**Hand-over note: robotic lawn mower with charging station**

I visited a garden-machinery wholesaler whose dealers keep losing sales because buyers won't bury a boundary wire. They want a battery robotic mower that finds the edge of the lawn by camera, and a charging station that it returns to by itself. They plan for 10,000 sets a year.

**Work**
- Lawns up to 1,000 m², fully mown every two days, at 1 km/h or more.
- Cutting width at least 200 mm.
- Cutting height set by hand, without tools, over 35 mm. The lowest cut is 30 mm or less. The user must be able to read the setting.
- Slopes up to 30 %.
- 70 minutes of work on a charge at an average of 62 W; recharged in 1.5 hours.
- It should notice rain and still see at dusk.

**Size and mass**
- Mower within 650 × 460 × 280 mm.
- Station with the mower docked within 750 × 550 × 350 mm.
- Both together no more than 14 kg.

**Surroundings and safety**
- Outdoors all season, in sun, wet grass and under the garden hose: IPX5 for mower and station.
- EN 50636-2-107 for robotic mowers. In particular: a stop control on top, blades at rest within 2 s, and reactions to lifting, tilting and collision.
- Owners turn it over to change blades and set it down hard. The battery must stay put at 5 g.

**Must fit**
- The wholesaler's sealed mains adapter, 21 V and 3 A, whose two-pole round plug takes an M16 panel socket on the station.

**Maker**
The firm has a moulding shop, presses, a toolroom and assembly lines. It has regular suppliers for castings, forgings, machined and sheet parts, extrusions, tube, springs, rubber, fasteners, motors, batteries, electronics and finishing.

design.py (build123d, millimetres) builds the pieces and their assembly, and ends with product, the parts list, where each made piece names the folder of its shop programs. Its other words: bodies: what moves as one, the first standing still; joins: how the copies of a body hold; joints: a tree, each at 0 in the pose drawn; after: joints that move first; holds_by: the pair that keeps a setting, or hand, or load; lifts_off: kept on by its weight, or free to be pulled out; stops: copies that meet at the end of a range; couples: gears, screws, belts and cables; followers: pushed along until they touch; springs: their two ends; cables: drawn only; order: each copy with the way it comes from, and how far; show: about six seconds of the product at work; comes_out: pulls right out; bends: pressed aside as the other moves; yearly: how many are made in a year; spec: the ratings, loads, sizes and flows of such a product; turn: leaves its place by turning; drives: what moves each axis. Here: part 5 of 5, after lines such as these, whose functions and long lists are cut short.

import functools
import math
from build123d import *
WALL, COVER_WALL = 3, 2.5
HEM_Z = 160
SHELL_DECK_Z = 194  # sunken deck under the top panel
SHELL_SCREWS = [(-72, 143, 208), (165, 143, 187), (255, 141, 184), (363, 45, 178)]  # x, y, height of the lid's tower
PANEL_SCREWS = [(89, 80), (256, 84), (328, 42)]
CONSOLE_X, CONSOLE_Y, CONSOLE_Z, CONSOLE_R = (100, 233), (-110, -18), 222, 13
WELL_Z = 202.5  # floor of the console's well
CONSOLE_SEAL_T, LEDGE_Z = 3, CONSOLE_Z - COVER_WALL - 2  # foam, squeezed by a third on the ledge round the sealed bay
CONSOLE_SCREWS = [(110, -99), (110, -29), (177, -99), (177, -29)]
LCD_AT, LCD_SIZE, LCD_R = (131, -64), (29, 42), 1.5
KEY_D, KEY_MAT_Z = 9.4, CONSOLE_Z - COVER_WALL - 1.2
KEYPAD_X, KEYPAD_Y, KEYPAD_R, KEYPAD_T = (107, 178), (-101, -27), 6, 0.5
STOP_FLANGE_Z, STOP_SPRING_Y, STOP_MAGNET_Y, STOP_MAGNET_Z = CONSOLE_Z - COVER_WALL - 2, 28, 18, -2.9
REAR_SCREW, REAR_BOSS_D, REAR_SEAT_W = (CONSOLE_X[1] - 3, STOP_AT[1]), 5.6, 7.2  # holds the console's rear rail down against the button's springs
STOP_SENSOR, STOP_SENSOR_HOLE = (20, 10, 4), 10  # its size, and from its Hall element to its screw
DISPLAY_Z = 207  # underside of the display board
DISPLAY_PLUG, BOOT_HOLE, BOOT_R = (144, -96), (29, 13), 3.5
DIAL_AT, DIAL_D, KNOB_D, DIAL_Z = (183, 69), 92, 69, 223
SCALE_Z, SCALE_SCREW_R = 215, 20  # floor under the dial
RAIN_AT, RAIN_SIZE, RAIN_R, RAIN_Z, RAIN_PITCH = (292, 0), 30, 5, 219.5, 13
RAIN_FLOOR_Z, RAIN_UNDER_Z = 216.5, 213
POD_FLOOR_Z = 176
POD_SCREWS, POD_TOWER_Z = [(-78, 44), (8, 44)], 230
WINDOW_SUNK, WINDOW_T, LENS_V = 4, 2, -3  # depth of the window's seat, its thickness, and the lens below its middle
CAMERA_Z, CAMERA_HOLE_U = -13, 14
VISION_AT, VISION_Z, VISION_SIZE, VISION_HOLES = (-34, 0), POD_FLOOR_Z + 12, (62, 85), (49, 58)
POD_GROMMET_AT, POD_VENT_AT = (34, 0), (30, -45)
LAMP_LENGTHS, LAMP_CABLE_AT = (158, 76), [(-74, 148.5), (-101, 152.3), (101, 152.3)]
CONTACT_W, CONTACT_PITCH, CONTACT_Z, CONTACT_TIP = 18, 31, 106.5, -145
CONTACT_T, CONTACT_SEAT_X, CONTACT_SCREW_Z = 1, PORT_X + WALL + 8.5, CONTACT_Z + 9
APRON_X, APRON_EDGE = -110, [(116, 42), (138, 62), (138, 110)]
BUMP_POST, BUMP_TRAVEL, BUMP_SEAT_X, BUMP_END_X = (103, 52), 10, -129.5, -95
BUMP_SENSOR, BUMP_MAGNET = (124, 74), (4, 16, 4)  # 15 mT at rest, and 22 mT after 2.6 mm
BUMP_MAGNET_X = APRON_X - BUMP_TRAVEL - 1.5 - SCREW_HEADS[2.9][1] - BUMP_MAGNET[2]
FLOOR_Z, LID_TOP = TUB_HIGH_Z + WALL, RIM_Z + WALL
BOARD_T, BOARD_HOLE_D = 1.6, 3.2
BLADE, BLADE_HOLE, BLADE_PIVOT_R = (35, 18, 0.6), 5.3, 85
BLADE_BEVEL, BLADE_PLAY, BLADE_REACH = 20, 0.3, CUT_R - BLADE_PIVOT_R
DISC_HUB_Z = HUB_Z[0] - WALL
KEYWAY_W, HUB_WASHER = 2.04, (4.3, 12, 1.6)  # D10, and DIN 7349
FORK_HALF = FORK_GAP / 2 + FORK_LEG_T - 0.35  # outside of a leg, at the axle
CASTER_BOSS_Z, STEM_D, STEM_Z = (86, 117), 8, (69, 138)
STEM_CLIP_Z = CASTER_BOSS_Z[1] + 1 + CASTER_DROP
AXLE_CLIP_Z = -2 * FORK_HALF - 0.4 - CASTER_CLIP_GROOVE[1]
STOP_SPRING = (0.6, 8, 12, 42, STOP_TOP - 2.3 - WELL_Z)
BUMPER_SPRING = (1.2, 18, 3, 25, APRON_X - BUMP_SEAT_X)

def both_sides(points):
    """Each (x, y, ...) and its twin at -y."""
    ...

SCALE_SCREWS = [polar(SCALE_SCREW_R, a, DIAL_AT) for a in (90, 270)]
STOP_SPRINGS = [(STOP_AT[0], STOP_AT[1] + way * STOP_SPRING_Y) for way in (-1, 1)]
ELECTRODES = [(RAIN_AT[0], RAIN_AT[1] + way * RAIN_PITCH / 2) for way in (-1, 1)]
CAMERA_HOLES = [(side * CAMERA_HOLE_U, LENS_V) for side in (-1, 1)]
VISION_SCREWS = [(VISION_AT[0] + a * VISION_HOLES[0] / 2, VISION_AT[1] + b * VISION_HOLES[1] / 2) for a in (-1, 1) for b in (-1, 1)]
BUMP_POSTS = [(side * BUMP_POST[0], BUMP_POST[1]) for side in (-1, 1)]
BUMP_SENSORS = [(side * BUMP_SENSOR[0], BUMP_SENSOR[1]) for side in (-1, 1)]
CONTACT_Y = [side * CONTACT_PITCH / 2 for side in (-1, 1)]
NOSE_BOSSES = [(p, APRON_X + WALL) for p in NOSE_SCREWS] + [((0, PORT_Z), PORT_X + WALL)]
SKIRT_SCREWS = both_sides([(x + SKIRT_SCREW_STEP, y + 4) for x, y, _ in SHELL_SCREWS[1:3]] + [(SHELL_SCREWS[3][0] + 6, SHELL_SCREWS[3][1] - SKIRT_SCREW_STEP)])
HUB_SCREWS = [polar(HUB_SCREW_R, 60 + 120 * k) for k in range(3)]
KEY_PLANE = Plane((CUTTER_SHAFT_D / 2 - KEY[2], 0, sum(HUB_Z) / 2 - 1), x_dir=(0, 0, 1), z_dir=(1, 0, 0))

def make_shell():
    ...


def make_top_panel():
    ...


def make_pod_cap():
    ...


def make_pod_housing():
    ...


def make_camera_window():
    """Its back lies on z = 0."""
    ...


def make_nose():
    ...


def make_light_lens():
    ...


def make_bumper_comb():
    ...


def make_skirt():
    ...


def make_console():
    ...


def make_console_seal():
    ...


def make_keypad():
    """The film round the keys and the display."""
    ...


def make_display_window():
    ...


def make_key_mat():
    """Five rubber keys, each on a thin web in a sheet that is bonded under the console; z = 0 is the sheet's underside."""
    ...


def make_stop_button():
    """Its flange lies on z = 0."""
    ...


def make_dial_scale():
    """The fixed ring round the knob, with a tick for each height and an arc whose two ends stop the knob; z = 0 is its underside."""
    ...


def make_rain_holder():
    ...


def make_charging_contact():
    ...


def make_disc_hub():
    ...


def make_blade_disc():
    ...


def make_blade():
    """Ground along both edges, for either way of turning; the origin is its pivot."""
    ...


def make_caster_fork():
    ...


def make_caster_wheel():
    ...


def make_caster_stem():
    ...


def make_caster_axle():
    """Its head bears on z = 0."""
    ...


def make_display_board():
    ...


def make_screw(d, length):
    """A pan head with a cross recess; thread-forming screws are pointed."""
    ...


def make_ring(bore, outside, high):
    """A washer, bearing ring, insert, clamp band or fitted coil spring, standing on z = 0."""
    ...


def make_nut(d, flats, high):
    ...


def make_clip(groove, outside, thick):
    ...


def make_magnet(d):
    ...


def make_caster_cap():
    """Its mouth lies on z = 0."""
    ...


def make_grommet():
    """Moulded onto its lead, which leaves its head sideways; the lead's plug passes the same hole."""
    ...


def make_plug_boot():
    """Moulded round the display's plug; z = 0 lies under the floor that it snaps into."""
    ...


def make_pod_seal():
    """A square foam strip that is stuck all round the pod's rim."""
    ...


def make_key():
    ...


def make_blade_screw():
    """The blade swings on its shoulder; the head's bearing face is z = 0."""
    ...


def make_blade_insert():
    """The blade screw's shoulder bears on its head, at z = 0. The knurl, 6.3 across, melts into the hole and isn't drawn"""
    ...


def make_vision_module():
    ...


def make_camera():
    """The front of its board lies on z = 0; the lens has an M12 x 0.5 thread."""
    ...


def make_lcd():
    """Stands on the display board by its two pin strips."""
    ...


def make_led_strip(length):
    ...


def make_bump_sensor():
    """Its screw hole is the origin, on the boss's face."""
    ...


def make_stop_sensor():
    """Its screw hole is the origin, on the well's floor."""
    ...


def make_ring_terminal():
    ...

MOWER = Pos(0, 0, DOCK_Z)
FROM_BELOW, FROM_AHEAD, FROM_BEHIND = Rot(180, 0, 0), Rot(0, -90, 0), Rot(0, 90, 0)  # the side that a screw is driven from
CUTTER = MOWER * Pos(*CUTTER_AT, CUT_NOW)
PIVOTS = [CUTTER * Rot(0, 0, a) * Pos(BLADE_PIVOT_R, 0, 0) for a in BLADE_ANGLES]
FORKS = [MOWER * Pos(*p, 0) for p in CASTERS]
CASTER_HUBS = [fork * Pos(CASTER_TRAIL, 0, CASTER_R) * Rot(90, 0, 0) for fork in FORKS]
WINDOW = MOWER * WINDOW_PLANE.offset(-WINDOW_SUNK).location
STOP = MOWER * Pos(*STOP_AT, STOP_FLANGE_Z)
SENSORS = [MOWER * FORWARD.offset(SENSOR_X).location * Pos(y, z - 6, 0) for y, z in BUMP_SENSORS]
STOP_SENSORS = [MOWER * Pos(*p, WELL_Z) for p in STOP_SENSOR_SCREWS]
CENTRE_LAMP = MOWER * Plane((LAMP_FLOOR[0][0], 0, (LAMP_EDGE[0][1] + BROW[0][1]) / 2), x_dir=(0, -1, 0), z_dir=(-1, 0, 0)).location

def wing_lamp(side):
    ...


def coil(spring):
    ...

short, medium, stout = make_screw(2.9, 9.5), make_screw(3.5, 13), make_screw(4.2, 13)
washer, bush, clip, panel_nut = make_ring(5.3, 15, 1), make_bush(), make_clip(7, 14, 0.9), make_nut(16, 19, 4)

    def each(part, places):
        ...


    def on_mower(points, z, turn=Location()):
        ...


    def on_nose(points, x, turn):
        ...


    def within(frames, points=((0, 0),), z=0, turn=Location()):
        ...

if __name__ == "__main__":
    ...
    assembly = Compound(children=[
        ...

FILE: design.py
        CUTTER * KEY_PLANE.location * make_key(),  # Shaft key-1
        CUTTER * make_disc_hub(),  # Disc hub-1
        CUTTER * Pos(0, 0, DISC_HUB_Z - HUB_WASHER[2]) * make_ring(*HUB_WASHER),  # Hub washer-1
        CUTTER * Pos(0, 0, DISC_HUB_Z - HUB_WASHER[2]) * FROM_BELOW * make_screw(4, 10),  # Hub screw-1
        CUTTER * make_blade_disc(),  # Blade disc-1
        *each(make_screw(4, 12), within([CUTTER], HUB_SCREWS, DISC_HUB_Z, FROM_BELOW)),  # Disc screw
        *each(make_blade_insert(), within(PIVOTS, z=BLADE[2] + BLADE_PLAY)),  # Blade insert
        *each(make_blade(), PIVOTS),  # Blade
        *each(make_blade_screw(), within(PIVOTS, turn=FROM_BELOW)),  # Blade screw

        *each(bush, within(FORKS, z=CASTER_BOSS_Z[1]) + within(FORKS, z=CASTER_BOSS_Z[0], turn=FROM_BELOW)),  # Caster bush
        *each(make_caster_fork(), FORKS),  # Caster fork
        *each(make_caster_stem(), FORKS),  # Caster stem
        *each(clip, within(FORKS, z=STEM_CLIP_Z + 0.03)),  # Stem clip
        *each(make_magnet(8), within(FORKS, z=STEM_Z[1])),  # Lift magnet
        *each(make_caster_cap(), within(FORKS, z=FLOOR_Z)),  # Caster cap
        *each(make_caster_wheel(), CASTER_HUBS),  # Caster wheel
        *each(make_caster_axle(), within(CASTER_HUBS, z=FORK_HALF + 0.05)),  # Caster axle
        *each(make_clip(5, 11, 0.7), within(CASTER_HUBS, z=FORK_HALF + 0.08 + AXLE_CLIP_Z)),  # Axle clip

        MOWER * make_nose(),  # Nose-1

        *each(stout, [MOWER * Pos(x - WALL, *p) * FROM_AHEAD for p, x in NOSE_BOSSES]),  # Nose screw
        *each(make_charging_contact(), [MOWER * Pos(CONTACT_TIP, y, CONTACT_Z) for y in CONTACT_Y]),  # Charging contact
        *each(short, on_nose([(y, CONTACT_SCREW_Z) for y in CONTACT_Y], CONTACT_SEAT_X + CONTACT_T, FROM_BEHIND)),  # Contact screw
        CENTRE_LAMP * make_led_strip(LAMP_LENGTHS[0]),  # Centre lamp-1
        *each(make_led_strip(LAMP_LENGTHS[1]), [wing_lamp(-1), wing_lamp(1)]),  # Wing lamp
        MOWER * make_light_lens(),  # Light lens-1
        *each(make_bump_sensor(), SENSORS),  # Bump sensor
        *each(short, within(SENSORS, z=3)),  # Sensor screw
        MOWER * make_bumper_comb(),  # Bumper comb-1
        *each(coil(BUMPER_SPRING), on_nose(BUMP_POSTS, APRON_X, FROM_AHEAD)),  # Bumper spring
        *each(make_ring(*BUMP_MAGNET), on_nose(BUMP_SENSORS, BUMP_MAGNET_X, FROM_BEHIND)),  # Bump magnet
        *each(short, on_nose(BUMP_SENSORS, BUMP_MAGNET_X + BUMP_MAGNET[2], FROM_BEHIND)),  # Magnet screw
        *each(washer, on_nose(BUMP_POSTS, BUMP_END_X, FROM_BEHIND)),  # Bumper washer
        *each(stout, on_nose(BUMP_POSTS, BUMP_END_X + 1, FROM_BEHIND)),  # Bumper screw
        MOWER * make_skirt(),  # Skirt-1
        *each(medium, on_mower(SKIRT_SCREWS, HEM_Z)),  # Skirt screw

        MOWER * make_shell(),  # Shell-1
        *each(medium, [MOWER * Pos(x, y, z - COVER_WALL) * FROM_BELOW for x, y, z in both_sides(SHELL_SCREWS)]),  # Shell screw
        MOWER * make_top_panel(),  # Top panel-1
        *each(medium, on_mower(both_sides(PANEL_SCREWS), SHELL_DECK_Z - WALL, FROM_BELOW)),  # Panel screw
        MOWER * make_pod_cap(),  # Pod cap-1
        MOWER * make_pod_housing(),  # Pod housing-1
        MOWER * make_pod_seal(),  # Pod seal-1
        MOWER * Pos(*POD_GROMMET_AT, POD_FLOOR_Z) * FROM_BELOW * make_grommet(),  # Grommet-1
        *each(medium, on_mower(both_sides(POD_SCREWS), POD_TOWER_Z - COVER_WALL, FROM_BELOW)),  # Pod screw
        WINDOW * make_camera_window(),  # Camera window-1
        WINDOW * Pos(0, LENS_V, CAMERA_Z) * make_camera(),  # Camera-1
        *each(short, within([WINDOW], CAMERA_HOLES, CAMERA_Z - BOARD_T, FROM_BELOW)),  # Camera screw
        MOWER * Pos(*VISION_AT, VISION_Z) * make_vision_module(),  # Vision module-1
        *each(short, on_mower(VISION_SCREWS, VISION_Z + BOARD_T)),  # Vision screw
        MOWER * make_console(),  # Console-1
        MOWER * Pos(0, 0, CONSOLE_Z - COVER_WALL - CONSOLE_SEAL_T) * make_console_seal(),  # Console seal-1
        MOWER * Pos(*DISPLAY_PLUG, WELL_Z - COVER_WALL) * make_plug_boot(),  # Plug boot-1
        MOWER * Pos(0, 0, CONSOLE_Z - KEYPAD_T) * make_keypad(),  # Keypad-1
        MOWER * Pos(*LCD_AT, CONSOLE_Z - 2 * KEYPAD_T) * make_display_window(),  # Display window-1
        MOWER * Pos(0, 0, KEY_MAT_Z) * make_key_mat(),  # Key mat-1
        MOWER * Pos(0, 0, DISPLAY_Z) * make_display_board(),  # Display board-1
        MOWER * Pos(*LCD_AT, DISPLAY_Z + BOARD_T) * make_lcd(),  # LCD-1
        *each(make_screw(2.9, 16), on_mower([*CONSOLE_SCREWS, REAR_SCREW], WELL_Z - COVER_WALL, FROM_BELOW)),  # Console screw
        STOP * make_stop_button(),  # Stop button-1
        *each(make_magnet(6), within([STOP], both_sides([(0, STOP_MAGNET_Y)]), STOP_MAGNET_Z)),  # Stop magnet
        *each(coil(STOP_SPRING), on_mower(STOP_SPRINGS, WELL_Z)),  # Stop spring
        *each(make_stop_sensor(), STOP_SENSORS),  # Stop sensor
        *each(short, within(STOP_SENSORS, z=STOP_SENSOR[2])),  # Switch screw
        MOWER * Pos(*DIAL_AT, SCALE_Z) * make_dial_scale(),  # Dial scale-1
        *each(short, on_mower(SCALE_SCREWS, SCALE_Z + 2)),  # Scale screw
        MOWER * Pos(*RAIN_AT, RAIN_FLOOR_Z) * make_rain_holder(),  # Rain holder-1
        *each(make_screw(4, 12), on_mower(ELECTRODES, RAIN_Z - 1)),  # Rain electrode
        *each(make_ring_terminal(), on_mower(ELECTRODES, RAIN_UNDER_Z, FROM_BELOW * Rot(0, 0, 180))),  # Ring terminal
        *each(make_nut(4, 7, 3.2), on_mower(ELECTRODES, RAIN_UNDER_Z - 0.8, FROM_BELOW)),  # Electrode nut
    ])
